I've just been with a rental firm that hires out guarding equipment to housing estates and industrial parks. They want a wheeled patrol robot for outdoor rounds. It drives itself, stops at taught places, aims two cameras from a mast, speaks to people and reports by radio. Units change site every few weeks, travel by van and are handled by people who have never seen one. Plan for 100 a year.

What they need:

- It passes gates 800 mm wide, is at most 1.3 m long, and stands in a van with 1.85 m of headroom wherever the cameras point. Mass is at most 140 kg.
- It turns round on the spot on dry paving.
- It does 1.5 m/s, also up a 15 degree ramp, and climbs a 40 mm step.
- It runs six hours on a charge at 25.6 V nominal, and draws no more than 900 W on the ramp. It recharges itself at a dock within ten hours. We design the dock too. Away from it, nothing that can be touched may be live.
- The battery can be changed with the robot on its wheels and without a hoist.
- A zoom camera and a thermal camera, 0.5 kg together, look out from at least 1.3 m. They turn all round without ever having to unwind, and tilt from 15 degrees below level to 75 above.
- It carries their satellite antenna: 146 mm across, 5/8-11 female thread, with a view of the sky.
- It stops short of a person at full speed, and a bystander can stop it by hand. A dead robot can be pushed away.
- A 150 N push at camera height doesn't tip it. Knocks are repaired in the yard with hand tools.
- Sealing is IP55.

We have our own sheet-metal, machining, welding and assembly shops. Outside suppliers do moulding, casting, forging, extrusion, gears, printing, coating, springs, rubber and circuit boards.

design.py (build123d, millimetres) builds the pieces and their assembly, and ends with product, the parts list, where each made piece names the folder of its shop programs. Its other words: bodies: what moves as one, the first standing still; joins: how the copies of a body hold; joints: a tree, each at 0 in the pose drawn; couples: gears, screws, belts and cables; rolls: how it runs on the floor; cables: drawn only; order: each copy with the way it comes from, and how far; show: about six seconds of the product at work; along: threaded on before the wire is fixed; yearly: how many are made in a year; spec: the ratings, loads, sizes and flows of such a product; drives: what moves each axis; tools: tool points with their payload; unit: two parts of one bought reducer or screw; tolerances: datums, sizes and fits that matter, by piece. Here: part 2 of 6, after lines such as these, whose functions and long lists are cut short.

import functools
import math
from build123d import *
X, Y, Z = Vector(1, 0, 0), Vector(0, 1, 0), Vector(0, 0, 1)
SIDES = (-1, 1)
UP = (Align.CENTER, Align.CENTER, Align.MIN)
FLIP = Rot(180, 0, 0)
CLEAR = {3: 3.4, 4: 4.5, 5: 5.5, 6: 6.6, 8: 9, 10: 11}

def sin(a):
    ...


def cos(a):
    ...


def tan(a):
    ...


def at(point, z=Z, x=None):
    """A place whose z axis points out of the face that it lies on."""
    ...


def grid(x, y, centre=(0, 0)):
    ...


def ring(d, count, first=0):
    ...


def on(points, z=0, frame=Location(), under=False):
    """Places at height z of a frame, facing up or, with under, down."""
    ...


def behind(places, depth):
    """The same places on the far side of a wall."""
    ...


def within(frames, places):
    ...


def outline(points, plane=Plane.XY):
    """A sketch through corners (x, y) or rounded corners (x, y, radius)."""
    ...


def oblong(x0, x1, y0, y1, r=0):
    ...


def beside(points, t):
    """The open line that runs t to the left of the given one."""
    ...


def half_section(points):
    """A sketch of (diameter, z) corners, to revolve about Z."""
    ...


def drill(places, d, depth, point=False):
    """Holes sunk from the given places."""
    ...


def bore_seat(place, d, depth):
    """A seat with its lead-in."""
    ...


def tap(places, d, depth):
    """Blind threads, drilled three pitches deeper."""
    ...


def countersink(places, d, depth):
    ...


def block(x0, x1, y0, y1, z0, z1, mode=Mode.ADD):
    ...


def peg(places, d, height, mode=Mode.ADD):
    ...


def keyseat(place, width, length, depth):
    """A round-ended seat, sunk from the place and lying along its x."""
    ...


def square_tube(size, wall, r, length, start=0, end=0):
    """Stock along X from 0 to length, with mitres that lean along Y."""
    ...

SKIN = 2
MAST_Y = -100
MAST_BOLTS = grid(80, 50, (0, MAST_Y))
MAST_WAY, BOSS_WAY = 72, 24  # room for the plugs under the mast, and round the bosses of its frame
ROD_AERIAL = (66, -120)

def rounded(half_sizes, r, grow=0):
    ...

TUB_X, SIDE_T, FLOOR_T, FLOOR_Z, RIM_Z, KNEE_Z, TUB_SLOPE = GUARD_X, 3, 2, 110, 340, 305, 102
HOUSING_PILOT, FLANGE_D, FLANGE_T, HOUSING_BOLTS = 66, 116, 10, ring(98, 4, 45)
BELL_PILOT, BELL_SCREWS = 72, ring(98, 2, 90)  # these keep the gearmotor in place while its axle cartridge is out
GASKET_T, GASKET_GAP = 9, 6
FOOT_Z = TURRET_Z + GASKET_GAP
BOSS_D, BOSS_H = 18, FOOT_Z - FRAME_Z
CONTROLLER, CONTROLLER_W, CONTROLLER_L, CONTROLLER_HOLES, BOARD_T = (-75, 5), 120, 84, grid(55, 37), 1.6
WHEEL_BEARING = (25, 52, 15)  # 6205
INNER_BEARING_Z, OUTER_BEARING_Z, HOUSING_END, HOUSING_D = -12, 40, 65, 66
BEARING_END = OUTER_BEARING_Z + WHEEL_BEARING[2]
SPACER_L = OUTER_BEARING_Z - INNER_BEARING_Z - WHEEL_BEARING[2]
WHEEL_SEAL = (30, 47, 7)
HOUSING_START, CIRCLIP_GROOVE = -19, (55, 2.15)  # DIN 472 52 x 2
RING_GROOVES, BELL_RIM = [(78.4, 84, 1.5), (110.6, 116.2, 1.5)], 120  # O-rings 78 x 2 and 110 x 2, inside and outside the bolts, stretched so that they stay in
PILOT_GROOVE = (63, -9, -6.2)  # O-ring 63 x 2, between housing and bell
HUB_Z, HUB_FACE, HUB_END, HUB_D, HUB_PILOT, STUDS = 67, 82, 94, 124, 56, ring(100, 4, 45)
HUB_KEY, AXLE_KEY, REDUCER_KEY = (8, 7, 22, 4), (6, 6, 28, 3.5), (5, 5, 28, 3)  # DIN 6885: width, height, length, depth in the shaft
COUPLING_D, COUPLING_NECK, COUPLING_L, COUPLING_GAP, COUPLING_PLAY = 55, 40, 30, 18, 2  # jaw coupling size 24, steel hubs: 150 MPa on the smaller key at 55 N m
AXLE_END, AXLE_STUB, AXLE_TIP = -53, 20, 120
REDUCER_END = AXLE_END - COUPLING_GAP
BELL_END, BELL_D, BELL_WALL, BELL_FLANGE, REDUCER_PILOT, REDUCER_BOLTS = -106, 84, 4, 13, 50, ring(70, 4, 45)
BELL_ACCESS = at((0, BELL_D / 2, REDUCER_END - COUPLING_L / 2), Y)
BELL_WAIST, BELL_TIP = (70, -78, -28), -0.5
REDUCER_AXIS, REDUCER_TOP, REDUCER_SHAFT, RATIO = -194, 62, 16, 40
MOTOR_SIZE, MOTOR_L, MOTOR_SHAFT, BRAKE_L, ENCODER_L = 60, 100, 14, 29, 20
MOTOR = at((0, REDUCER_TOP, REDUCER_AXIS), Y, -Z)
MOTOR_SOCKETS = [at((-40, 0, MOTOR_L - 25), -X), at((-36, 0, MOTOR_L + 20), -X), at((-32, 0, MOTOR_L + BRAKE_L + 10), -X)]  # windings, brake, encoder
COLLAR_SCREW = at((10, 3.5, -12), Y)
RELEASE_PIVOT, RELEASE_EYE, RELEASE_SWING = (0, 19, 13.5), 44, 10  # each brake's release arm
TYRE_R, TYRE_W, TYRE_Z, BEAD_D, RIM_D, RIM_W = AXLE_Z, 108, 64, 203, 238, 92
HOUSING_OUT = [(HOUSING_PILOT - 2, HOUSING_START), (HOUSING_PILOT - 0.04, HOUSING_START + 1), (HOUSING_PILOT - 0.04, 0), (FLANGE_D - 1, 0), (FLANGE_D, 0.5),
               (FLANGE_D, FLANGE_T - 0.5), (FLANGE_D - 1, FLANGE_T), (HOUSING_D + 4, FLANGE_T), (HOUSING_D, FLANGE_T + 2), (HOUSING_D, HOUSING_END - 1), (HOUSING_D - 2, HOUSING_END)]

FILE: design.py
HOUSING_IN = [(WHEEL_BEARING[1] + 2, HOUSING_START), (WHEEL_BEARING[1], HOUSING_START + 1), (WHEEL_BEARING[1], BEARING_END), (WHEEL_SEAL[1], BEARING_END),
              (WHEEL_SEAL[1], HOUSING_END - 1), (WHEEL_SEAL[1] + 1, HOUSING_END)]


def make_bearing_housing():
    with BuildPart() as housing:
        revolve(half_section(HOUSING_OUT + HOUSING_IN[::-1]))
        drill([Pos(0, 0, INNER_BEARING_Z)], *CIRCLIP_GROOVE)
        revolve(half_section(oblong(PILOT_GROOVE[0], HOUSING_PILOT, *PILOT_GROOVE[1:])), mode=Mode.SUBTRACT)
        drill(on(HOUSING_BOLTS, FLANGE_T), CLEAR[8], FLANGE_T)
        drill(on(BELL_SCREWS, FLANGE_T), CLEAR[10], FLANGE_T)  # over the heads of the bell's screws, which clock the housing
    return housing.part


LOCK_THREAD = (25, 1.5, AXLE_END + COUPLING_L + 3, INNER_BEARING_Z - 2)  # M25 x 1.5 for a KM5 nut: diameter, pitch, from, to
HUB_THREAD = (16, 2, HUB_END + 2.5, AXLE_TIP)
AXLE_SEAT = WHEEL_BEARING[0] + 0.01  # k6
AXLE_OUT = [(AXLE_STUB - 2, AXLE_END), (AXLE_STUB, AXLE_END + 1), (AXLE_STUB, AXLE_END + COUPLING_L), (22.6, AXLE_END + COUPLING_L), (22.6, LOCK_THREAD[2] - 1.2), (25, LOCK_THREAD[2]),
            (25, LOCK_THREAD[3]), (22.6, LOCK_THREAD[3]), (22.6, INNER_BEARING_Z + 1), (AXLE_SEAT, INNER_BEARING_Z + 1), (AXLE_SEAT, BEARING_END), (WHEEL_SEAL[0] - 1, BEARING_END), (WHEEL_SEAL[0], BEARING_END + 1),
            (WHEEL_SEAL[0], HUB_Z - 0.5), (WHEEL_SEAL[0] - 1, HUB_Z), (24.98, HUB_Z), (24.98, HUB_END - 2.5), (23, HUB_END - 1.5), (13, HUB_END - 1.5), (13, HUB_THREAD[2]), (16, HUB_THREAD[2]),
            (16, AXLE_TIP - 1.5), (13, AXLE_TIP)]
HUB_SEAT = at((0, 12.5, (HUB_Z + HUB_END) / 2 - 1), Y, Z)
STUB_SEAT = at((0, AXLE_STUB / 2, AXLE_END + COUPLING_L / 2), Y, Z)
REDUCER_SEAT = at((0, REDUCER_SHAFT / 2, REDUCER_END - COUPLING_L / 2), Y, Z)


def make_axle():
    with BuildPart() as axle:
        revolve(half_section([(0, AXLE_END), *AXLE_OUT, (0, AXLE_TIP)]))
        for seat, (width, _, length, depth) in ((HUB_SEAT, HUB_KEY), (STUB_SEAT, AXLE_KEY)):
            keyseat(seat, width, length, depth)
    return axle.part


def sleeve_lines(bore, d, length):
    """Outside and inside of a plain sleeve with broken edges."""
    return [(d - 0.6, 0), (d, 0.3), (d, length - 0.3), (d - 0.6, length)], [(bore, 0), (bore, length - 0.3), (bore + 0.6, length)]


def sleeve(bore, d, length):
    out, inside = sleeve_lines(bore, d, length)
    with BuildPart() as part:
        revolve(half_section(out + inside[::-1]))
    return part.part


INNER_SPACER, OUTER_SPACER = (25.2, 31, SPACER_L), (46, 51.8, SPACER_L)


def make_inner_spacer():
    return sleeve(*INNER_SPACER)


def make_outer_spacer():
    return sleeve(*OUTER_SPACER)


HUB_OUT = [(43, HUB_Z), (44, HUB_Z + 0.5), (44, HUB_Z + 2), (HUB_D - 2, HUB_Z + 2), (HUB_D, HUB_Z + 3), (HUB_D, HUB_FACE - 1), (HUB_D - 2, HUB_FACE),
           (HUB_PILOT - 0.1, HUB_FACE), (HUB_PILOT - 0.1, HUB_END - 1), (HUB_PILOT - 2, HUB_END)]
HUB_IN = [(26, HUB_Z), (25, HUB_Z + 0.5), (25, HUB_END - 0.5), (26, HUB_END)]
STUD_DEPTH = HUB_FACE - HUB_Z - 2


def keyway(bore, key, z0, z1):
    """The broached way for a key in a hub, toward +Y."""
    block(-key[0] / 2, key[0] / 2, 0, keyway_reach(bore, key), z0, z1, Mode.SUBTRACT)


def keyway_reach(bore, key):
    return bore / 2 - key[3] + key[1] + 0.3


def make_wheel_hub():
    with BuildPart() as hub:
        revolve(half_section(HUB_OUT + HUB_IN[::-1]))
        keyway(25, HUB_KEY, HUB_Z, HUB_END)
        drill(on(STUDS, HUB_FACE), 10, STUD_DEPTH)
    return hub.part


BELL_OUT = [(BELL_D - 2, BELL_END), (BELL_D, BELL_END + 1), (BELL_D, -SIDE_T - BELL_FLANGE - 2), (BELL_D + 4, -SIDE_T - BELL_FLANGE),
            (BELL_RIM - 1, -SIDE_T - BELL_FLANGE), (BELL_RIM, 0.5 - SIDE_T - BELL_FLANGE), (BELL_RIM, -SIDE_T - 0.5), (BELL_RIM - 1, -SIDE_T),
            (BELL_PILOT, -SIDE_T), (BELL_PILOT, BELL_TIP - 0.6), (BELL_PILOT - 1.2, BELL_TIP)]
BELL_IN = [(REDUCER_PILOT + 1, BELL_END), (REDUCER_PILOT, BELL_END + 0.5), (REDUCER_PILOT, BELL_END + BELL_WALL), (60, BELL_END + BELL_WALL), (60, HOUSING_START - 4), (HOUSING_PILOT, HOUSING_START - 1),
           (HOUSING_PILOT, BELL_TIP - 2), (HOUSING_PILOT + 1.6, BELL_TIP)]


def make_motor_bell():
    with BuildPart() as bell:
        revolve(half_section(BELL_OUT + BELL_IN[::-1]))
        for bore, across, depth in RING_GROOVES:
            revolve(half_section(oblong(bore, across, -SIDE_T - depth, -SIDE_T)), mode=Mode.SUBTRACT)
        revolve(half_section(oblong(BELL_WAIST[0], BELL_D, *BELL_WAIST[1:])), mode=Mode.SUBTRACT)
        drill(on(HOUSING_BOLTS, -SIDE_T), 8, BELL_FLANGE)
        drill(on(BELL_SCREWS, -SIDE_T), 5, BELL_FLANGE)
        tap(on(REDUCER_BOLTS, BELL_END, under=True), 5, 12)
        drill([BELL_ACCESS], 10, 14)
    return bell.part


def coupling_sectors(first, count, width, d0, d1, z0, z1):
    for k in range(count):
        turned = half_section(oblong(d0, d1, z0, z1)).rotate(Axis.Z, first + 360 * k / count - width / 2)
        revolve(turned, revolution_arc=width)


def make_coupling_hub(bore, key, first):
    """Half of a jaw coupling: the hub below z = 0, three jaws above."""
    with BuildPart() as hub:
        revolve(half_section([(bore + 1, -COUPLING_L), (COUPLING_NECK - 2, -COUPLING_L), (COUPLING_NECK, 1 - COUPLING_L), (COUPLING_NECK, -6), (COUPLING_D, -6), (COUPLING_D, 0), (bore, 0), (bore, 0.5 - COUPLING_L)]))
        coupling_sectors(first, 3, 30, 28, COUPLING_D, 0, COUPLING_GAP - COUPLING_PLAY)
        chamfer(hub.edges().group_by(Axis.Z)[-1].filter_by(GeomType.LINE), 1.5)
        keyway(bore, key, -COUPLING_L, 0)
        drill([at((0, COUPLING_NECK / 2, -COUPLING_L / 2), Y)], 5, COUPLING_NECK / 2)
    return hub.part


def make_coupling_spider():
    with BuildPart() as spider:
        revolve(half_section(oblong(18, 27, COUPLING_PLAY, COUPLING_GAP - COUPLING_PLAY)))
        coupling_sectors(0, 6, 30, 26, COUPLING_D - 1, COUPLING_PLAY, COUPLING_GAP - COUPLING_PLAY)
        peg(on(ring(44, 6)), 3, COUPLING_GAP)  # pips keep it off the hubs
    return spider.part


def make_reducer_case():
    with BuildPart() as case:
        extrude(outline(oblong(-30, 30, -30, 30, 2), Plane.XY.offset(BELL_END)), amount=-8)
        revolve(half_section([(0, BELL_END + 4), (REDUCER_PILOT - 1, BELL_END + 4), (REDUCER_PILOT - 0.02, BELL_END + 3.5), (REDUCER_PILOT - 0.02, BELL_END - 1), (59, BELL_END - 1), (59, REDUCER_AXIS - 30, 4), (0, REDUCER_AXIS - 30)]))
        peg([at((0, 0, REDUCER_AXIS), Y)], 40, REDUCER_TOP - 20)
        extrude(outline(oblong(-30, 30, -30, 30, 2), Plane(MOTOR)), amount=-24)
        revolve(half_section([(0, BELL_END + 4), (20.1, BELL_END + 4), (20.1, BELL_END - 20), (48, BELL_END - 20), (48, REDUCER_AXIS + 20), (36, REDUCER_AXIS + 20), (36, REDUCER_AXIS - 12), (0, REDUCER_AXIS - 12)]), mode=Mode.SUBTRACT)
        drill([MOTOR], 12.1, REDUCER_TOP)
        drill([MOTOR], 30, 30)
        drill([MOTOR], REDUCER_PILOT, 4)
        peg([MOTOR * COLLAR_SCREW], 6.5, MOTOR_SIZE, Mode.SUBTRACT)
        drill(on(REDUCER_BOLTS, BELL_END), CLEAR[5], 8)
        drill(on(REDUCER_BOLTS, 0, MOTOR), 4, 12)
    return case.part


def make_reducer_output():
    """Shaft and planet carrier."""
    with BuildPart() as output:
        revolve(half_section([(0, REDUCER_END), (REDUCER_SHAFT - 1, REDUCER_END), (REDUCER_SHAFT, REDUCER_END - 0.5), (REDUCER_SHAFT, REDUCER_END - COUPLING_L), (20, REDUCER_END - COUPLING_L), (20, BELL_END - 20.1),
                              (46, BELL_END - 20.1), (46, REDUCER_AXIS + 20.1), (20, REDUCER_AXIS + 20.1), (20, REDUCER_AXIS + 7), (0, REDUCER_AXIS + 7)]))
        keyseat(REDUCER_SEAT, REDUCER_KEY[0], REDUCER_KEY[2], REDUCER_KEY[3])
    return output.part


def make_reducer_input():
    """Bevel pinion shaft with the clamp collar for the motor's shaft."""
    with BuildPart() as shaft:
        revolve(half_section([(0, -REDUCER_TOP), (12, -REDUCER_TOP), (12, -29.9), (28, -29.9), (28, -6), (MOTOR_SHAFT, -6), (MOTOR_SHAFT, -26), (0, -26)]))
        block(0, 14, -0.6, 0.6, -22, -6, Mode.SUBTRACT)
        peg([COLLAR_SCREW], 6, 14, Mode.SUBTRACT)
        drill([COLLAR_SCREW], CLEAR[3], 3)
        drill([COLLAR_SCREW], 3, 18)
    return shaft.part


def make_wheel_motor():
    half = MOTOR_SIZE / 2
    with BuildPart() as stator:
        extrude(outline(oblong(-half, half, -half, half, 2)), amount=MOTOR_L)
        drill(on(grid(half - 4, half - 4), MOTOR_L), 13, MOTOR_L - 7)
        drill(on(REDUCER_BOLTS, 7), CLEAR[4], 7)
        peg([Pos(0, 0, -3)], REDUCER_PILOT - 0.02, 3)
        revolve(half_section([(0, -3), (MOTOR_SHAFT + 0.1, -3), (MOTOR_SHAFT + 0.1, 14), (33, 14), (33, MOTOR_L - 14), (8.1, MOTOR_L - 14), (8.1, MOTOR_L), (0, MOTOR_L)]), mode=Mode.SUBTRACT)
        peg(behind(MOTOR_SOCKETS[:1], 0), 15, 10)
    return stator.part


def make_wheel_rotor():
    end = MOTOR_L + BRAKE_L + ENCODER_L - 6
    with BuildPart() as rotor:
        revolve(half_section([(0, -25), (MOTOR_SHAFT - 1, -25), (MOTOR_SHAFT, -24.5), (MOTOR_SHAFT, 14.1), (32, 14.1), (32, MOTOR_L - 14.1), (8, MOTOR_L - 14.1), (8, end), (0, end)]))
    return rotor.part


def make_wheel_brake():
    with BuildPart() as brake:
        revolve(half_section([(8.2, 0), (56, 0), (56, 8), (52, 8), (52, 11), (56, 11), (56, BRAKE_L, 1), (8.2, BRAKE_L)]))
        peg(behind([Pos(0, 0, -MOTOR_L) * MOTOR_SOCKETS[1]], 0), 9, 9)
        block(-3.1, 3.1, 17, 30, 11.7, 18, Mode.SUBTRACT)  # slot of the release arm
        block(-5, 5, 24, RELEASE_EYE + 5, BRAKE_L - 4, BRAKE_L)  # stop for the sheath of its Bowden cable
        drill([Pos(0, RELEASE_EYE, BRAKE_L)], 2, 4)
    return brake.part


def make_release_arm():
    _, y, z = RELEASE_PIVOT
    with BuildPart() as arm:
        block(-3, 3, y - 1, RELEASE_EYE + 4, z - 1.5, z + 1.5)
        drill([Pos(0, RELEASE_EYE, z + 1.5)], 2, 3)
    return arm.part


def make_wheel_encoder():
    with BuildPart() as encoder:
        revolve(half_section([(8.2, 0), (46, 0), (46, ENCODER_L, 3), (0, ENCODER_L), (0, ENCODER_L - 5), (8.2, ENCODER_L - 5)]))
        peg(behind([Pos(0, 0, -MOTOR_L - BRAKE_L) * MOTOR_SOCKETS[2]], 0), 10, 10)
    return encoder.part


RIM_PAD = HUB_FACE + 12
VALVE, VALVE_HOLE = Rot(0, 0, 22.5) * at((BEAD_D / 2, 0, TYRE_Z + 22), X), 8.3
VALVE_SEAT, VALVE_STEM = -6.4, 5


def make_rim():
    z0, z1 = TYRE_Z - RIM_W / 2, TYRE_Z + RIM_W / 2
    with BuildPart() as rim:
        revolve(half_section([(HUB_PILOT, HUB_FACE), (128, HUB_FACE), (BEAD_D - 10, z1 - 20), (BEAD_D - 10, z1 - 7), (128, z1 - 5), (70, z1 - 2), (HUB_PILOT, z1 - 2)]))
        with BuildSketch(Plane.XY.offset(z1)):
            with PolarLocations(0, 8, 22.5):
                add(outline([(54, 0, 3), (112, -35, 3), (112, 35, 3)]))
        extrude(amount=-RIM_W / 2, mode=Mode.SUBTRACT)
        revolve(half_section([(BEAD_D, z0 + 6), (RIM_D, z0 + 6), (RIM_D, z0, 2), (BEAD_D, z0), (BEAD_D - 12, z0 + 8), (BEAD_D - 12, z1 - 10), (BEAD_D + 4, z1 - 3), (RIM_D - 12, z1 - 3), (RIM_D - 10, z1),
                              (RIM_D, z1, 2), (RIM_D, z1 - 6), (BEAD_D, z1 - 6)]))
        drill(on(STUDS, z1), 25, z1 - RIM_PAD)
        drill(on(STUDS, z1), CLEAR[10], z1 - HUB_FACE)
        drill([VALVE], VALVE_HOLE, 8)
    return rim.part


def make_tyre_valve():
    """Its elbow points outboard between two spokes, so that an air chuck goes straight on."""
    with BuildPart() as valve:
        revolve(half_section([(0, VALVE_STEM), (8, VALVE_STEM), (8, VALVE_SEAT), (16, VALVE_SEAT), (16, -10), (11, -11), (11, -23, 2), (0, -23)]))
        peg([at((0, 0, -17.5), Y)], 7.7, 18)
        peg([at((0, 18, -17.5), Y)], 9.5, 11)
    return valve.part


BEAD_GRIP = 4.5  # the bead is stretched by this on its seat


def make_tyre():
    bead, w, d = RIM_W / 2 - 6, TYRE_W / 2, 2 * TYRE_R
    outer = [(BEAD_D - BEAD_GRIP, bead), (RIM_D + 2, bead), (RIM_D + 30, w, 14), (d - 100, w, 80), (d - 20, w - 16, 24), (d, 12, 60)]
    inner = [(BEAD_D + 14, bead - 8, 2), (RIM_D + 2, bead - 8), (RIM_D + 34, w - 6), (d - 104, w - 7), (d - 42, w - 24), (d - 24, 10)]
    with BuildPart() as tyre:
        for half, mode in ((outer, Mode.ADD), (inner, Mode.SUBTRACT)):
            revolve(half_section(half + [(p[0], -p[1], *p[2:]) for p in half[::-1]]), mode=mode)
        for z in (-20, -7, 7, 20):
            revolve(half_section(oblong(d - 15, d + 2, z - 2, z + 2)), mode=Mode.SUBTRACT)
        for s in SIDES:
            with Locations((0, 0, s * 39)), PolarLocations(TYRE_R - 4, 36, 2.5 * s):
                Box(22, 8, 30, rotation=(s * 20, 0, 0), mode=Mode.SUBTRACT)
    return tyre.part


def make_hub_cap():
    top = AXLE_TIP + 3
    with BuildPart() as cap:
        revolve(half_section([(HUB_PILOT - 4, HUB_END + 2), (HUB_PILOT, HUB_END + 2), (HUB_PILOT, TYRE_Z + RIM_W / 2 - 2), (HUB_PILOT + 4, TYRE_Z + RIM_W / 2 - 2), (HUB_PILOT - 6, top, 6), (0, top), (0, top - 2), (HUB_PILOT - 14, top - 2), (HUB_PILOT - 4, top - 14)]))
    return cap.part


# ---------------------------------------------------------------- mast, arm and damper
FOOT_W, FOOT_L, FOOT_T = 200, 140, 15
MAST, MAST_WALL, MAST_R, MAST_L = 90, 3, 10, 575
MAST_LOW = FOOT_Z + FOOT_T
MAST_TOP, MAST_REAR = MAST_LOW + MAST_L, MAST_Y - MAST / 2
DAMPER, DAMPER_T, DAMPER_GAP, DAMPER_WAY, DAMPER_POSTS = 140, 6, 20, 82, grid(58, 58)
DAMPER_SLEEVE = (124, 104)
ARM, ARM_WALL, ARM_R, ARM_Z, ARM_END, STUB_Z, STUB_END, BRACE_ANGLE = 30, 2, 2.5, 1276, -543, 1105, -327, 42
ARM_FLANGE_W, ARM_FLANGE_H, ARM_FLANGE_T, ARM_SCREW, ARM_WAY = 76, 48, 4, 29, 20
ARM_START = MAST_REAR - ARM_FLANGE_T
BRACE_L = (ARM_Z - ARM / 2 - STUB_Z) / sin(BRACE_ANGLE)
BRACE = at((0, STUB_END, STUB_Z), X, -Y * cos(BRACE_ANGLE) + Z * sin(BRACE_ANGLE))
BRACE_WAY = Pos(BRACE_L - 28, 0, ARM / 2)
AERIAL_Y, POST_D, POST_H, AERIAL_THREAD = -495, 22, 22, (15.875, 25.4 / 11, 16)  # 5/8-11 UNC
AERIAL = Pos(0, AERIAL_Y, ARM_Z + ARM / 2 + POST_H)
AERIAL_PLUG = (37, -10)
ARM_FLANGES = [at((0, MAST_REAR, z), -Y) for z in (ARM_Z, STUB_Z)]
CLIP_SCREWS = [at((0, MAST_REAR, 772), -Y), at((0, MAST_REAR, 892), -Y), at((-MAST / 2, MAST_Y, 828), -X)]
STUB_NUT_D, STUB_NUT_HEAD = 5, 0.8  # rivet nut M3
COVER_W, COVER_WALL, COVER_SCREWS = 37.6, 2.8, [(-192, STUB_Z + 8), (-250, STUB_Z + 8)]
COVER_LINE = [(ARM_START - 1, STUB_Z + 2), (ARM_START - 1, 1183), (-243, 1183), (-280, 1138), (-280, STUB_Z + 2)]
AIR_SENSOR, AIR_WAY = Pos(0, -232, STUB_Z + ARM / 2), Pos(0, -188, STUB_Z + ARM / 2)
MAST_PLACE = at((0, MAST_Y, MAST_LOW), -Y, Z)
STUB_PLACE = at((0, ARM_START, STUB_Z), X, -Y)
MAST_NUTS = [MAST_PLACE.inverse() * p for p in within(ARM_FLANGES, on([(-ARM_SCREW, 0), (ARM_SCREW, 0)]))]
MAST_WAYS = [MAST_PLACE.inverse() * p for p in ARM_FLANGES[1:]]
ARM_LEADS = [(-3, 5), (3, 3)]  # x and diameter of the leads of disc antenna and air sensor
MAST_CLIPS = [MAST_PLACE.inverse() * p for p in CLIP_SCREWS]
COVER_SEATS = [at((s * ARM / 2, y, z), s * X) for s in SIDES for y, z in COVER_SCREWS]
STUB_NUTS = [STUB_PLACE.inverse() * p for p in COVER_SEATS + [AIR_SENSOR]]
STUB_WAY = STUB_PLACE.inverse() * AIR_WAY
FOOT_BOLTS = on(MAST_BOLTS, FOOT_T, Pos(0, -MAST_Y))
FOOT_AERIAL = Pos(0, -MAST_Y, FOOT_T) * Pos(*ROD_AERIAL)


def make_mast_gasket():
    with BuildPart() as gasket:
        with BuildSketch():
            RectangleRounded(FOOT_W - 6, FOOT_L - 6, 5)
            Circle(MAST_WAY / 2, mode=Mode.SUBTRACT)
        extrude(amount=GASKET_T)
        drill(on(MAST_BOLTS + [ROD_AERIAL], GASKET_T, Pos(0, -MAST_Y)), BOSS_D + 1, GASKET_T)
    return gasket.part


def make_mast_foot():
    with BuildPart() as foot:
        with BuildSketch():
            RectangleRounded(FOOT_W, FOOT_L, 4)
        extrude(amount=FOOT_T)
        countersink(FOOT_BOLTS, 8, FOOT_T)
        drill([FOOT_AERIAL], 16, FOOT_T)
        drill([Pos(0, 0, FOOT_T)], MAST_WAY, FOOT_T)  # the mast is open to the body, and holds no water
    return foot.part


def make_mast():
    with BuildPart() as mast:
        add(square_tube(MAST, MAST_WALL, MAST_R, MAST_L))
        drill(MAST_NUTS, 9, MAST_WALL)
        drill(MAST_WAYS, ARM_WAY, MAST_WALL)
        drill(MAST_CLIPS, CLEAR[5], MAST_WALL)
    return mast.part


def make_damper_plate():
    with BuildPart() as plate:
        with BuildSketch():
            RectangleRounded(DAMPER, DAMPER, 6)
            Circle(DAMPER_WAY / 2, mode=Mode.SUBTRACT)
        extrude(amount=DAMPER_T)
        drill(on(DAMPER_POSTS, DAMPER_T), CLEAR[5], DAMPER_T)
    return plate.part


def make_damper_sleeve():
    with BuildPart() as tube:
        revolve(half_section(oblong(DAMPER_SLEEVE[1], DAMPER_SLEEVE[0], 0, DAMPER_GAP)))
    return tube.part


def make_arm_flange():
    with BuildPart() as flange:
        with BuildSketch():
            RectangleRounded(ARM_FLANGE_W, ARM_FLANGE_H, 6)
            Circle(ARM_WAY / 2 + 1.5, mode=Mode.SUBTRACT)
        extrude(amount=ARM_FLANGE_T)
        drill(on([(s * ARM_SCREW, 0) for s in SIDES], ARM_FLANGE_T), CLEAR[6], ARM_FLANGE_T)
    return flange.part


def make_arm():
    return square_tube(ARM, ARM_WALL, ARM_R, ARM_START - ARM_END)


def make_arm_cap():
    with BuildPart() as cap:
        with BuildSketch():
            RectangleRounded(ARM, ARM, ARM_R)
            with Locations((-7, 0)):
                Circle(1.5, mode=Mode.SUBTRACT)
        extrude(amount=SKIN)
    return cap.part


STUB_MITRES, BRACE_MITRES = (0, BRACE_ANGLE / 2), (-BRACE_ANGLE / 2, 90 - BRACE_ANGLE)


def make_arm_stub():
    with BuildPart() as stub:
        add(square_tube(ARM, ARM_WALL, ARM_R, ARM_START - STUB_END, *STUB_MITRES))
        drill(STUB_NUTS, STUB_NUT_D, ARM_WALL)
        drill([STUB_WAY], 12, ARM_WALL)
    return stub.part


def make_arm_brace():
    with BuildPart() as brace:
        add(square_tube(ARM, ARM_WALL, ARM_R, BRACE_L, *BRACE_MITRES))
        drill([BRACE_WAY], 12, ARM_WALL)
    return brace.part


AERIAL_POST_OUT = [(POST_D, 0), (POST_D, POST_H - 0.5), (POST_D - 1, POST_H), (12.5, POST_H), (12.5, POST_H + 4), (AERIAL_THREAD[0], POST_H + 4), (AERIAL_THREAD[0], POST_H + AERIAL_THREAD[2] - 1.5), (AERIAL_THREAD[0] - 3, POST_H + AERIAL_THREAD[2])]


def make_antenna_post():
    with BuildPart() as post:
        revolve(half_section([(0, 0), *AERIAL_POST_OUT, (0, AERIAL_POST_OUT[-1][1])]))
    return post.part


def make_sensor_cover():
    inside, room = beside(COVER_LINE, COVER_WALL), ARM / 2 + STUB_NUT_HEAD
    with BuildPart() as cover:
        extrude(outline([COVER_LINE[0], *[(*p, 4) for p in COVER_LINE[1:-1]], COVER_LINE[-1]], Plane.YZ), amount=COVER_W / 2, both=True)
        extrude(outline(inside, Plane.YZ), amount=room, both=True, mode=Mode.SUBTRACT)
        block(-room, room, STUB_END, MAST_Y, STUB_Z, STUB_Z + ARM / 2, Mode.SUBTRACT)
        block(-COVER_W, COVER_W, ARM_START - 6, MAST_Y, STUB_Z, STUB_Z + ARM / 2 + 4, Mode.SUBTRACT)  # room for the weld
        peg(COVER_SEATS, CLEAR[3], COVER_W, Mode.SUBTRACT)
        for z in (1138, 1146, 1154, 1162):  # air slots
            keyseat(at((COVER_W / 2, -205, z), X), 3, 60, COVER_W / 2)
    return cover.part


# ---------------------------------------------------------------- pan-tilt head; heights count from the upper damper plate
HEAD = Pos(0, MAST_Y, MAST_TOP + 2 * DAMPER_T + DAMPER_GAP)
PAN_POSE = -40
HEAD_PLATE_T, BASE_TOP, BASE_WALL, BASE_ROOF, BASE_DRAFT = 6, 56, 3.5, 4, 1.2
BASE_D, BASE_FLATS = 138, 115
BASE_SCREW_R, BASE_DOWEL, DOWEL_POSITION = 51.5, (3, 10), 0.02  # two dowels bring the pan bearings in line
BASE_SCREWS, BASE_DOWELS = ring(2 * BASE_SCREW_R, 4), [(-BASE_SCREW_R, 7), (7, BASE_SCREW_R)]
BODY_LOW, TILT_H, BODY_D, NECK_D, BARREL_D, BARREL_END, BODY_WALL, BODY_DRAFT = 57, 135, 126, 86, 89, 63, 4, 1.2
CAMERA_X = 115
# worm stage, shared by pan and tilt: the wheel turns about z, the worm lies along x
MODULE, TEETH, WORM_D, WORM_L, WHEEL_W, BACKLASH = 0.7, 50, 11.2, 14, 8, 0.08
LEAD = math.pi * MODULE
LEAD_ANGLE = math.degrees(math.atan(MODULE / WORM_D))
CENTRES = (MODULE * TEETH + WORM_D) / 2
STAGE_SEAT, STAGE_FOOT, STAGE_FACE, STAGE_PLATE, STAGE_POST = -23, 4.5, 24, 3, (-21, -15)
STAGE_SCREWS = [(0, 35.5), (15, 35.5)]
STAGE_H, STAGE_TURN = HEAD_PLATE_T - STAGE_SEAT, 36
STEPPER, STEPPER_L, STEPPER_PILOT, STEPPER_SHAFT, STEPPER_SCREWS = 42.3, 20, 22, 22, grid(15.5, 15.5)  # NEMA 17
STEPPER_PLACE = at((STAGE_FACE, CENTRES, 0), -X, Y)
HEAD_BEARING, HEAD_SEAL, WORM_BEARING = (20, 32, 7), (20, 28, 4), (5, 13, 4)  # 6804, lip seal, 695
SEAL_LAND = 26  # bore of the shoulder that each lip seal is pressed against
SHAFT_D, SHAFT_BORE, COLLAR_D, WHEEL_HUB, HEAD_KEY = HEAD_BEARING[0], 13, 23.6, 12, (4, 4, 14, 2)
CLUTCH_D, CLUTCH_SPAN = 18.5, (-9, 1)  # groove of the tolerance ring, on which the wheel slips before a hand can break its teeth
CLAMP_BORE, END_FLOAT = SHAFT_D - 0.03, 0.2  # the joint screws draw the halves tight on the spindle, and its dowels turn them
BEARING_BOSS, JOURNAL = 39, SHAFT_D + 0.01  # k5
BEARING_SEAT, WORM_SEAT, WORM_JOURNAL = HEAD_BEARING[1] - 0.02, WORM_BEARING[1] - 0.01, WORM_BEARING[0] + 0.005  # N7, N7 and k5
LOW_BEARING, HIGH_BEARING, TILT_BEARING, PRELOAD = 4, STAGE_H + WHEEL_HUB, 48, 1.6
CLAMP_TOP, DOWEL_H = 69, 63
RING_SCREWS, HEAD_WAY, HEAD_WAY_D = ring(48, 2, 75), (-34, 0), 13
HOME_R, HOME_TURN, MARK_H, MARK = STAGE_SCREWS[0][1], 158, 11, (3, 2)  # the home switches see a hole in each shaft's collar
PLATE_GROOVE = (115.2, 120.8, 1.5)  # O-ring 116 x 2
SOCKET_PLATE_D, SOCKET_PLATE_T, PILLAR_L, HEAD_SOCKETS = 62, 5, 40, [(-17, 0), (9, -14), (17, 9)]  # the head's own sockets: supply, and one for each camera
HEAD_BOARD_H, HEAD_BOARD_HOLES = 6, [(-44, -15), (44, -15), (-14, -43.5), (14, -43.5)]
STOP_R, STOP_SWING, STOP_PIN, STOP_SLOT, STOP_DEPTH = 24, 55.5, 4, 5, 3.5  # the stop comes before the sunshields reach the damper's studs
TILT_RANGE = (-20, 90)
STOP_ANGLE = sum(TILT_RANGE) / 2
PAN = HEAD * Rot(0, 0, PAN_POSE)
TILT = PAN * Pos(0, 0, TILT_H)  # x along the tilt axis, y along the lenses
PAN_STAGE = HEAD * Pos(0, 0, STAGE_H)
TILT_SHAFT = at((0, 0, 0), X, -Z)
TILT_STAGE = TILT_SHAFT * Rot(0, 0, -STAGE_TURN)


def make_head_plate():
    top = LOW_BEARING + HEAD_BEARING[2]
    with BuildPart() as plate:
        with BuildSketch():
            RectangleRounded(DAMPER - 4, DAMPER - 4, 6)
        extrude(amount=HEAD_PLATE_T)
        peg([Location()], BEARING_BOSS, top)
        bore_seat(Pos(0, 0, top), BEARING_SEAT, HEAD_BEARING[2])
        drill([Pos(0, 0, top)], HEAD_SEAL[1], top)  # clears the inner ring, which a sleeve backs from below while the spindle is pressed in
        revolve(half_section(oblong(*PLATE_GROOVE[:2], 0, PLATE_GROOVE[2])), mode=Mode.SUBTRACT)
        drill(on(DAMPER_POSTS, HEAD_PLATE_T), CLEAR[5], HEAD_PLATE_T)
        drill(on([HEAD_WAY], HEAD_PLATE_T), HEAD_WAY_D, HEAD_PLATE_T)
        for d, points in PLATE_TAPS.items():
            drill(on(points, HEAD_PLATE_T), d, HEAD_PLATE_T)
        drill(on(BASE_DOWELS, HEAD_PLATE_T), BASE_DOWEL[0], HEAD_PLATE_T)
        countersink(on(BASE_SCREWS, under=True), 4, HEAD_PLATE_T)
    return plate.part


PLATE_TAPS = {3: RING_SCREWS + HEAD_BOARD_HOLES, 4: STAGE_SCREWS + ring(2 * HOME_R, 1, HOME_TURN)}


def make_socket_plate():
    with BuildPart() as plate:
        Cylinder(SOCKET_PLATE_D / 2, SOCKET_PLATE_T, align=UP)
        drill(on(HEAD_SOCKETS, SOCKET_PLATE_T), 16, SOCKET_PLATE_T)
        drill(on(RING_SCREWS, SOCKET_PLATE_T), CLEAR[3], SOCKET_PLATE_T)
    return plate.part


def base_form(inset, low, high):
    """A cone with four flats, both drafted."""
    shrink = [inset + (z - HEAD_PLATE_T) * tan(BASE_DRAFT) for z in (low, high)]
    with BuildPart() as form:
        for z, less in zip((low, high), shrink):
            with BuildSketch(Plane.XY.offset(z)):
                Rectangle(BASE_FLATS - 2 * less, BASE_FLATS - 2 * less)
        loft()
        revolve(half_section([(0, low), (BASE_D - 2 * shrink[0], low), (BASE_D - 2 * shrink[1], high), (0, high)]), mode=Mode.INTERSECT)
    return form.part


def rib(place, d, length, draft):
    """Takes a drafted boss out of a core, with a web to the wall that lies along the place's x."""
    sections = []
    for z in (0, length):
        with BuildSketch(Plane(place).offset(z), mode=Mode.PRIVATE) as section:
            SlotCenterPoint((4, 0), (8, 0), d + 2 * z * tan(draft))
        sections.append(section.sketch.face())
    loft(sections, mode=Mode.SUBTRACT)


def head_base_body(stock=0):
    """The casting without its core; stock stands on rim and roof."""
    return base_form(0, HEAD_PLATE_T - stock, BASE_TOP + stock)


def head_base_core(stock=0):
    low, roof = HEAD_PLATE_T - stock, BASE_TOP - BASE_ROOF
    with BuildPart() as room:
        add(base_form(BASE_WALL, low, roof))
        for x, y in BASE_SCREWS + BASE_DOWELS:
            rib(at((x, y, low), Z, Vector(x, y)), 9, roof - low, BASE_DRAFT)
        revolve(half_section([(0, HIGH_BEARING), (BEARING_BOSS - 0.8, HIGH_BEARING), (BEARING_BOSS, roof - 2), (BEARING_BOSS + 4, roof), (0, roof)]), mode=Mode.SUBTRACT)
        revolve(half_section([(0, HIGH_BEARING), (24, HIGH_BEARING), (22.6, BASE_TOP + stock), (0, BASE_TOP + stock)]))
    return room.part


def make_head_base():
    with BuildPart() as base:
        add(head_base_body())
        add(head_base_core(), mode=Mode.SUBTRACT)
        drill([Pos(0, 0, BASE_TOP)], SEAL_LAND, BASE_TOP)
        bore_seat(Pos(0, 0, BASE_TOP), *HEAD_SEAL[1:])
        bore_seat(Pos(0, 0, HIGH_BEARING) * FLIP, HEAD_BEARING[1], HEAD_BEARING[2] + PRELOAD)  # H7: the ring slides under its wave washer
        tap(on(BASE_SCREWS, HEAD_PLATE_T, under=True), 4, 10)
        drill(on(BASE_DOWELS, HEAD_PLATE_T, under=True), BASE_DOWEL[0], BASE_DOWEL[1] - 3, point=True)
    return base.part


# the body's halves are one piece, turned half round; (y, z) from the tilt axis
FLOOR_H = BODY_LOW - TILT_H
JOINT_SCREWS = [(44, 87 - TILT_H), (16, DOWEL_H + 0.5 - TILT_H), (13, 33)]  # drilled through at -y, tapped at +y
JOINT_GRIP, JOINT_BORE = 10, 7.5
STAGE_BOSSES = [(-p.Y, p.Z) for p in (place.position for place in on(STAGE_SCREWS, 0, TILT_STAGE))]


def half_form(inset, floor, rise, length, stock):
    """A cone under a barrel, on the +X side of the joint."""
    lean, r = (BODY_D - NECK_D) / FLOOR_H, BARREL_D / 2 - inset
    with BuildPart() as body:
        revolve(half_section([(0, floor - 3), (NECK_D - 2 * inset - lean * (3 - floor), floor - 3), (NECK_D - 2 * inset, 0), (0, 0)]).rotate(Axis.Z, 180))
        extrude(outline([(-BODY_D, floor - BODY_D * rise), (BODY_D, floor + BODY_D * rise), (BODY_D, 1), (-BODY_D, 1)], Plane.XZ), amount=BODY_D, both=True, mode=Mode.INTERSECT)
        revolve(outline([(-stock, 0), (length, 0), (length, r - length * tan(BODY_DRAFT), *[2] * bool(inset)), (-stock, r + stock * tan(BODY_DRAFT))], Plane.XZ), Axis.X)
        split(bisect_by=Plane.YZ.offset(-stock))
    return body.part


def head_half_body(stock=0):
    """The casting without its core; stock stands on the joint face, the underside and the barrel's end."""
    return half_form(0, FLOOR_H - 1.3 * stock, tan(BODY_DRAFT) * bool(stock), BARREL_END + stock, stock)


def head_half_core(stock=0):
    end, back = BARREL_END + stock, BARREL_END - 7
    with BuildPart() as room:
        add(half_form(BODY_WALL, FLOOR_H + BODY_WALL, tan(BODY_DRAFT), back, stock))
        revolve(outline([(TILT_BEARING, 0), (back, 0), (back, BEARING_BOSS / 2 + 2.3), (back - 2, BEARING_BOSS / 2 + 0.3), (TILT_BEARING, BEARING_BOSS / 2)], Plane.XZ), Axis.X, mode=Mode.SUBTRACT)
        for (y, z), to_wall in zip(JOINT_SCREWS, ((1, 0), (0, -1), JOINT_SCREWS[2])):
            for s in SIDES:
                rib(at((-stock, s * y, z), X, Vector(0, s * to_wall[0], to_wall[1])), 11, end + stock, BODY_DRAFT)
        for y, z in STAGE_BOSSES:
            rib(at((1.5 - STAGE_SEAT, y, z), X, Vector(0, y, z)), 10, end, BODY_DRAFT)
            peg([at((-STAGE_SEAT - stock / 2, y, z), X)], 9, 3, Mode.SUBTRACT)
        extrude(outline([(-stock, FLOOR_H), (17, FLOOR_H), (17, CLAMP_TOP - TILT_H), (-stock, CLAMP_TOP - TILT_H - 0.5)], Plane.XZ), amount=JOINT_SCREWS[1][0], both=True, mode=Mode.SUBTRACT)
        revolve(outline([(TILT_BEARING, 0), (end, 0), (end, 11.3), (TILT_BEARING, 12)], Plane.XZ), Axis.X)
    return room.part


def make_head_half():
    with BuildPart() as half:
        add(head_half_body())
        add(head_half_core(), mode=Mode.SUBTRACT)
        drill([at((BARREL_END, 0, 0), X)], SEAL_LAND, BARREL_END)
        bore_seat(at((BARREL_END, 0, 0), X), HEAD_SEAL[1], HEAD_SEAL[2] + 1)
        bore_seat(at((TILT_BEARING, 0, 0), -X), BEARING_SEAT, HEAD_BEARING[2])
        peg([Pos(0, 0, FLOOR_H)], CLAMP_BORE, CLAMP_TOP - BODY_LOW + 1, Mode.SUBTRACT)
        drill([at((0, 0, DOWEL_H - TILT_H), -X)], STOP_PIN, 15, point=True)
        tap([at((-STAGE_SEAT, y, z), -X) for y, z in STAGE_BOSSES], 4, 7)
        for k, (y, z) in enumerate(JOINT_SCREWS):
            drill([at((0, -y, z), -X)], CLEAR[4], JOINT_GRIP)
            peg([at((JOINT_GRIP, s * y, z), X) for s in (SIDES if k == 0 else (-1,))], JOINT_BORE, BODY_D, Mode.SUBTRACT)
            tap([at((0, y, z), -X)], 4, JOINT_GRIP + 1)
        track = outline(oblong(BARREL_END - STOP_DEPTH, BARREL_END, -STOP_R - STOP_SLOT / 2, -STOP_R + STOP_SLOT / 2), Plane.XZ)
        revolve(track.rotate(Axis.X, -STOP_SWING), Axis.X, 2 * STOP_SWING, mode=Mode.SUBTRACT)
        drill([at((BARREL_END, s * STOP_R * sin(STOP_SWING), -STOP_R * cos(STOP_SWING)), X) for s in SIDES], STOP_SLOT, STOP_DEPTH)
    return half.part


SPINDLE_COLLAR, SPINDLE_GROOVE = (LOW_BEARING + HEAD_BEARING[2], STAGE_H - WHEEL_W / 2), [STAGE_H - z for z in CLUTCH_SPAN]
SPINDLE_OUT = [(SHAFT_D - 1, LOW_BEARING), (JOURNAL, LOW_BEARING + 0.5), (JOURNAL, SPINDLE_COLLAR[0]), (COLLAR_D, SPINDLE_COLLAR[0]), (COLLAR_D, SPINDLE_COLLAR[1]),
               (JOURNAL, SPINDLE_COLLAR[1]), (JOURNAL, CLAMP_TOP - 1.5), (SHAFT_D - 1.5, CLAMP_TOP)]
SPINDLE_MOUTH = [(SHAFT_BORE + 1.4, LOW_BEARING), (SHAFT_BORE, LOW_BEARING + 2)]  # lead-in for the O-ring of the slip ring's rotor
SPINDLE_MARK = at((COLLAR_D / 2, 0, STAGE_H - MARK_H), X)
SPINDLE_DOWELS = [at((s * JOURNAL / 2, 0, DOWEL_H), s * X) for s in SIDES]


def make_pan_spindle():
    with BuildPart() as spindle:
        revolve(half_section([*SPINDLE_MOUTH[::-1], *SPINDLE_OUT, (SHAFT_BORE, CLAMP_TOP)]))
        revolve(half_section(oblong(CLUTCH_D, COLLAR_D, *SPINDLE_GROOVE)), mode=Mode.SUBTRACT)
        drill([SPINDLE_MARK], *MARK, point=True)
        drill(SPINDLE_DOWELS, STOP_PIN, JOURNAL / 2)
    return spindle.part


TUBE_W, TUBE_H, TUBE_FLAT, TUBE_WALL, TUBE_L = 78, 78, 22, 3, 232
TUBE_AHEAD, SHIELD_AHEAD = 11, 19  # their middles before the tilt axis: the tails clear the damper when the cameras look straight up
FLANGE_START, FLANGE_FACE, SPIGOT_D, SPIGOT_L = BARREL_END + 1, CAMERA_X - TUBE_W / 2, 32, 10
SHAFT_END = FLANGE_FACE + SPIGOT_L
SHAFT_TIP, GROOVE_D, FLANGE_GLAND = SHAFT_END + 4, 19, 25
SEAL_GROOVE, CLIP_GROOVE = (FLANGE_START + 0.8, FLANGE_START + 5.3), (SHAFT_END, SHAFT_END + 1.3)  # O-ring 19 x 3.5, on the weather side of the keyway; DIN 471 20 x 1.2
TILT_SHAFT_OUT = [(SHAFT_D - 1.5, -SHAFT_TIP), (JOURNAL, 1.2 - SHAFT_TIP), (JOURNAL, WHEEL_W / 2), (COLLAR_D, WHEEL_W / 2), (COLLAR_D, TILT_BEARING), (JOURNAL, TILT_BEARING), (JOURNAL, SHAFT_TIP - 1.2), (SHAFT_D - 1.5, SHAFT_TIP)]
SHAFT_SEATS = [at((JOURNAL / 2, 0, s * (SHAFT_END - 8.5)), X, Z) for s in SIDES]
GRUB_X, DOG, DOG_HOLE = SHAFT_END - 5, (2.5, 2), 2.6  # a dog point opposite each key places its flange along the shaft
SHAFT_DOGS = [at((-JOURNAL / 2, 0, s * GRUB_X), -X) for s in SIDES]
SHAFT_MARK = Rot(0, 0, STAGE_TURN - 90) * at((COLLAR_D / 2, 0, MARK_H), X)  # faces its switch when the cameras are level
SHAFT_WAY, SHAFT_WAY_SIZE = at((COLLAR_D / 2, 0, 28), X, Z), (9, 30)
TILT_SLEEVE = (SHAFT_D + 0.1, COLLAR_D, TILT_BEARING - WHEEL_HUB - END_FLOAT)

def make_tilt_shaft():
    with BuildPart() as shaft:
        revolve(half_section([(SHAFT_BORE, -SHAFT_TIP), *TILT_SHAFT_OUT, (SHAFT_BORE, SHAFT_TIP)]))
        for s in SIDES:
            for z0, z1 in (SEAL_GROOVE, CLIP_GROOVE):
                revolve(half_section(oblong(GROOVE_D, COLLAR_D, s * z0, s * z1)), mode=Mode.SUBTRACT)
        drill(SHAFT_DOGS, DOG_HOLE, SHAFT_D / 2)
        for seat in SHAFT_SEATS:
            keyseat(seat, HEAD_KEY[0], HEAD_KEY[2], HEAD_KEY[3])
        keyseat(SHAFT_WAY, *SHAFT_WAY_SIZE, COLLAR_D / 2)
        revolve(half_section(oblong(CLUTCH_D, COLLAR_D, *CLUTCH_SPAN)), mode=Mode.SUBTRACT)
        drill([SHAFT_MARK], MARK[0], COLLAR_D / 2)
    return shaft.part


def make_tilt_sleeve():
    return sleeve(*TILT_SLEEVE)


FLANGE_OUT = [(BARREL_D - 4, FLANGE_START), (BARREL_D - 3, FLANGE_START + 0.5), (BARREL_D - 3, FLANGE_START + 3), (58, FLANGE_START + 3), (58, FLANGE_FACE),
              (SPIGOT_D - 0.1, FLANGE_FACE), (SPIGOT_D - 0.1, SHAFT_END - 0.5), (SPIGOT_D - 1.1, SHAFT_END)]
FLANGE_IN = [(FLANGE_GLAND + 1.2, FLANGE_START), (FLANGE_GLAND, FLANGE_START + 1.2), (FLANGE_GLAND, SEAL_GROOVE[1]), (SHAFT_D + 1, SEAL_GROOVE[1]), (JOURNAL + 0.02, SEAL_GROOVE[1] + 0.5), (JOURNAL + 0.02, SHAFT_END)]
CAMERA_SCREWS = grid(22, 9)
STOP_HOLES = [(s * STOP_R * sin(STOP_ANGLE), STOP_R * cos(STOP_ANGLE)) for s in SIDES]
FLANGE_DOG, FLANGE_GRUB = [at((0, s * SPIGOT_D / 2, GRUB_X), s * Y) for s in SIDES]
FLANGES = [at((0, 0, 0), s * X, -s * Y) for s in SIDES]  # y points down


def make_tilt_flange():
    with BuildPart() as flange:
        revolve(half_section(FLANGE_OUT + FLANGE_IN[::-1]))
        keyway(SHAFT_D, HEAD_KEY, FLANGE_START, SHAFT_END)
        drill(on(CAMERA_SCREWS, FLANGE_FACE), 4, FLANGE_FACE - FLANGE_START)
        drill(on(STOP_HOLES, FLANGE_FACE), STOP_PIN, FLANGE_FACE - FLANGE_START)
        drill([FLANGE_DOG, FLANGE_GRUB], 4, SPIGOT_D / 2)
    return flange.part


WORM_TIP, WORM_ROOT, WORM_HUB, WORM_RELIEF = WORM_D + 2 * MODULE, WORM_D - 2.5 * MODULE, 12, 3.5
WORM_GAP = LEAD / 2 + BACKLASH / 2 - 2.5 * MODULE * tan(20)  # at the root
WORM_END, WORM_BORE_END = STAGE_FACE - STAGE_PLATE - 1, STAGE_FACE - STEPPER_SHAFT - 1
WORM_START, WORM_SHOULDER, WORM_TAP = STAGE_POST[0] + 0.2, STAGE_POST[0] + WORM_BEARING[2], 7  # its own bearing takes the thrust both ways, and spares the motor's
WORM_OUT = [(4.6, WORM_START), (WORM_JOURNAL, WORM_START + 0.2), (WORM_JOURNAL, WORM_SHOULDER), (7, WORM_SHOULDER), (7, STAGE_POST[1] + 2), (WORM_ROOT - 0.25, -WORM_L / 2 - 2), (WORM_ROOT - 0.25, -WORM_L / 2),
            (WORM_TIP, -WORM_L / 2), (WORM_TIP, WORM_L / 2), (WORM_ROOT - 0.25, WORM_L / 2), (WORM_ROOT - 0.25, WORM_L / 2 + WORM_RELIEF), (WORM_HUB, WORM_L / 2 + WORM_RELIEF), (WORM_HUB, WORM_END - 0.4), (WORM_HUB - 0.8, WORM_END)]
WORM_GRUB = at((0, WORM_HUB / 2, 14.5), Y)


def make_worm():
    turns = math.ceil(WORM_L / 2 / LEAD) + 1
    r0, r1 = WORM_ROOT / 2, WORM_TIP / 2 + 0.1
    wide = WORM_GAP / 2 + (r1 - r0) * tan(20)
    with BuildPart() as groove:
        sweep(outline([(r0, -WORM_GAP / 2), (r1, -wide), (r1, wide), (r0, WORM_GAP / 2)], Plane.XZ), Helix(LEAD, LEAD, WORM_D / 2, mode=Mode.PRIVATE), is_frenet=True)
    with BuildPart() as screw:
        with Locations(Rot(0, 0, 45)):
            Cylinder(WORM_TIP / 2, WORM_L)
        for k in range(-turns, turns):
            add(Pos(0, 0, k * LEAD) * groove.part, mode=Mode.SUBTRACT)
    with BuildPart() as worm:
        revolve(half_section([(0, WORM_OUT[0][1]), *[p for p in WORM_OUT if p[0] != WORM_TIP], (0, WORM_END)]))
        add(screw.part)
        drill([Pos(0, 0, WORM_END)], 5, WORM_END - WORM_BORE_END + 1, point=True)
        drill([WORM_GRUB], 3, WORM_HUB / 2)
        tap([Pos(0, 0, WORM_START) * FLIP], 3, WORM_TAP)
    return worm.part


WHEEL_TIP = MODULE * (TEETH / cos(LEAD_ANGLE) + 2)
WHEEL_FACE, THROAT_R, HOB_R = 5, 6, WORM_TIP / 2 + 0.25 * MODULE


def hollow(radius, z):
    """How far an arc stands off its tangent at z from its middle."""
    return radius - math.sqrt(radius ** 2 - z ** 2)


WHEEL_RIM = WHEEL_TIP + 2 * hollow(THROAT_R, WHEEL_FACE / 2)
WHEEL_OUT = [(COLLAR_D, -WHEEL_HUB), (COLLAR_D, 1 - WHEEL_HUB), (26, 2.2 - WHEEL_HUB), (26, -WHEEL_FACE / 2), (WHEEL_RIM, -WHEEL_FACE / 2), (WHEEL_RIM, WHEEL_FACE / 2), (26, WHEEL_FACE / 2), (26, WHEEL_W / 2)]
WHEEL_IN = [(JOURNAL + 0.03, -WHEEL_HUB), (JOURNAL + 0.03, WHEEL_W / 2 - 1.5), (SHAFT_D + 1, WHEEL_W / 2)]  # a long lead-in squeezes the tolerance ring


def wheel_teeth(z):
    """The teeth at height z, where the hob's roundness stands further out."""
    r, shift = WHEEL_TIP / 2 - MODULE, hollow(HOB_R, z)
    base, root, tip = r * cos(20), r - 1.25 * MODULE + shift, WHEEL_TIP / 2 + hollow(THROAT_R, z)

    def flank(radius):
        involute = [math.tan(a) - a for a in (math.radians(20), math.acos(min(base / radius, 1)))]
        return math.degrees((LEAD / 2 - BACKLASH + 2 * shift * tan(20)) / 2 / r + involute[0] - involute[1])

    def point(radius, angle):
        return radius * cos(angle), radius * sin(angle)

    with BuildSketch(Plane.XY.offset(z)) as teeth:
        with BuildLine():
            for k in range(TEETH):
                a = 360 * k / TEETH + math.degrees(z * tan(LEAD_ANGLE) / r)
                sides = [[point(radius, a + s * flank(radius)) for radius in (root, (root + tip) / 2, tip)] for s in SIDES]
                ThreePointArc(*sides[0])
                Line(sides[0][2], sides[1][2])
                ThreePointArc(*sides[1][::-1])
                Line(sides[1][0], point(root, a + 360 / TEETH - flank(root)))
        make_face()
    return teeth.sketch.face()


def make_worm_wheel():
    """Throated: a hob of the worm's size is fed in radially, so that the teeth wrap the worm and touch it along lines, about 8 mm in all.
    Their flanks bear 230 MPa at the rated 1.6 N m and 340 when the clutch slips. The mesh is packed with grease."""
    sections = [wheel_teeth(k * WHEEL_FACE / 2) for k in (-1, 0, 1)]
    with BuildPart() as wheel:
        loft(sections)
        revolve(half_section([(0, -WHEEL_HUB), *WHEEL_OUT[:3], WHEEL_OUT[-1], (0, WHEEL_W / 2)]))
        revolve(half_section([(0, -WHEEL_HUB), *WHEEL_IN, (0, WHEEL_W / 2)]), mode=Mode.SUBTRACT)
    return wheel.part


BRACKET_POST_W, BRACKET_POST_H, BRACKET_TOP, BRACKET_WAY = 17, 14, 20, 10
KEEPER_PLACE, KEEPER_T, KEEPER_SCREWS = at((STAGE_POST[0], CENTRES, 0), -X, Y), 2, [(0, -10), (0, 10)]
BRACKET_OUTLINE = [(STAGE_POST[0], CENTRES - BRACKET_POST_W / 2), (STAGE_POST[1], CENTRES - BRACKET_POST_W / 2), (-8, 20.5, 6), (STAGE_FACE - STAGE_PLATE, 20.5, 6), (STAGE_FACE - STAGE_PLATE, CENTRES - BRACKET_TOP),
                   (STAGE_FACE, CENTRES - BRACKET_TOP), (STAGE_FACE, CENTRES + BRACKET_TOP), (10, CENTRES + BRACKET_TOP), (-3.5, 39.6), (-7, 34.5, 6), (STAGE_POST[0], CENTRES + BRACKET_POST_W / 2)]


def make_worm_bracket():
    with BuildPart() as bracket:
        extrude(outline(BRACKET_OUTLINE, Plane.XY.offset(STAGE_SEAT)), amount=STAGE_FOOT)
        block(STAGE_FACE - STAGE_PLATE, STAGE_FACE, CENTRES - BRACKET_TOP, CENTRES + BRACKET_TOP, STAGE_SEAT, BRACKET_TOP)
        block(*STAGE_POST, CENTRES - BRACKET_POST_W / 2, CENTRES + BRACKET_POST_W / 2, STAGE_SEAT, BRACKET_POST_H)
        peg([STEPPER_PLACE], STEPPER_PILOT + 0.1, STAGE_PLATE, Mode.SUBTRACT)
        peg([STEPPER_PLACE], BRACKET_WAY, STAGE_FACE - STAGE_POST[0], Mode.SUBTRACT)
        bore_seat(KEEPER_PLACE, WORM_SEAT, WORM_BEARING[2])
        drill(on(KEEPER_SCREWS, 0, KEEPER_PLACE), 3, STAGE_POST[1] - STAGE_POST[0])
        peg(on(STEPPER_SCREWS, 0, STEPPER_PLACE), CLEAR[3], STAGE_PLATE, Mode.SUBTRACT)
        drill(on(STAGE_SCREWS, STAGE_SEAT + STAGE_FOOT), CLEAR[4], STAGE_FOOT)  # the play of these sets the backlash
    return bracket.part


def make_bearing_keeper():
    with BuildPart() as keeper:
        extrude(outline(rounded((7.5, BRACKET_POST_H), 4)), amount=KEEPER_T)
        drill([Pos(0, 0, KEEPER_T)], BRACKET_WAY, KEEPER_T)
        drill(on(KEEPER_SCREWS, KEEPER_T), CLEAR[3], KEEPER_T)
    return keeper.part


HEAD_BOARD_OUTLINE = [(-50, -9, 2), (-50, -33, 2), (-36, -49, 2), (-8, -49, 1), (-8, -42, 3), (8, -42, 3), (8, -49, 1), (36, -49, 2), (50, -33, 2), (50, -9, 2), (20, -9, 2), (10, -21, 4), (-10, -21, 4), (-20, -9, 2)]


HEAD_PLUGS = {"Supply": (-34, -40), "Slip ring": (-34, -31), "Pan switch": (-29, -15), "Pan motor": (39.5, -27)}


def make_head_board():
    with BuildPart() as board:
        extrude(outline(HEAD_BOARD_OUTLINE), amount=BOARD_T)
        drill(on(HEAD_BOARD_HOLES, BOARD_T), 3.2, BOARD_T)
    return board.part


# camera housings: z runs along the lens axis, y up, and the flange lies on +x
PORTS, PORT_D = grid(32, 19), 7.5
TUBE_RIB, SHIELD_TAP = 7, 6.5  # a rib inside keeps the sunshield's holes blind
RUBBER_T, CAP_GASKET, WINDOW_WASHER, WINDOW_RING = 1, 0.8, 0.8, 1.5  # sheet rubber; the gaps that the seals are squeezed to
CAP_T, WINDOW_D, WINDOW_T = 8, 46, 3
WINDOW_OPEN, WINDOW_BORE, WINDOW_GROOVE = 36, WINDOW_D + 0.3, (38.6, 44, WINDOW_RING)  # the bore centres the window; O-ring 39 x 2
CAP_Z = TUBE_L / 2 + CAP_GASKET
WINDOW_SEAT = WINDOW_WASHER + WINDOW_T
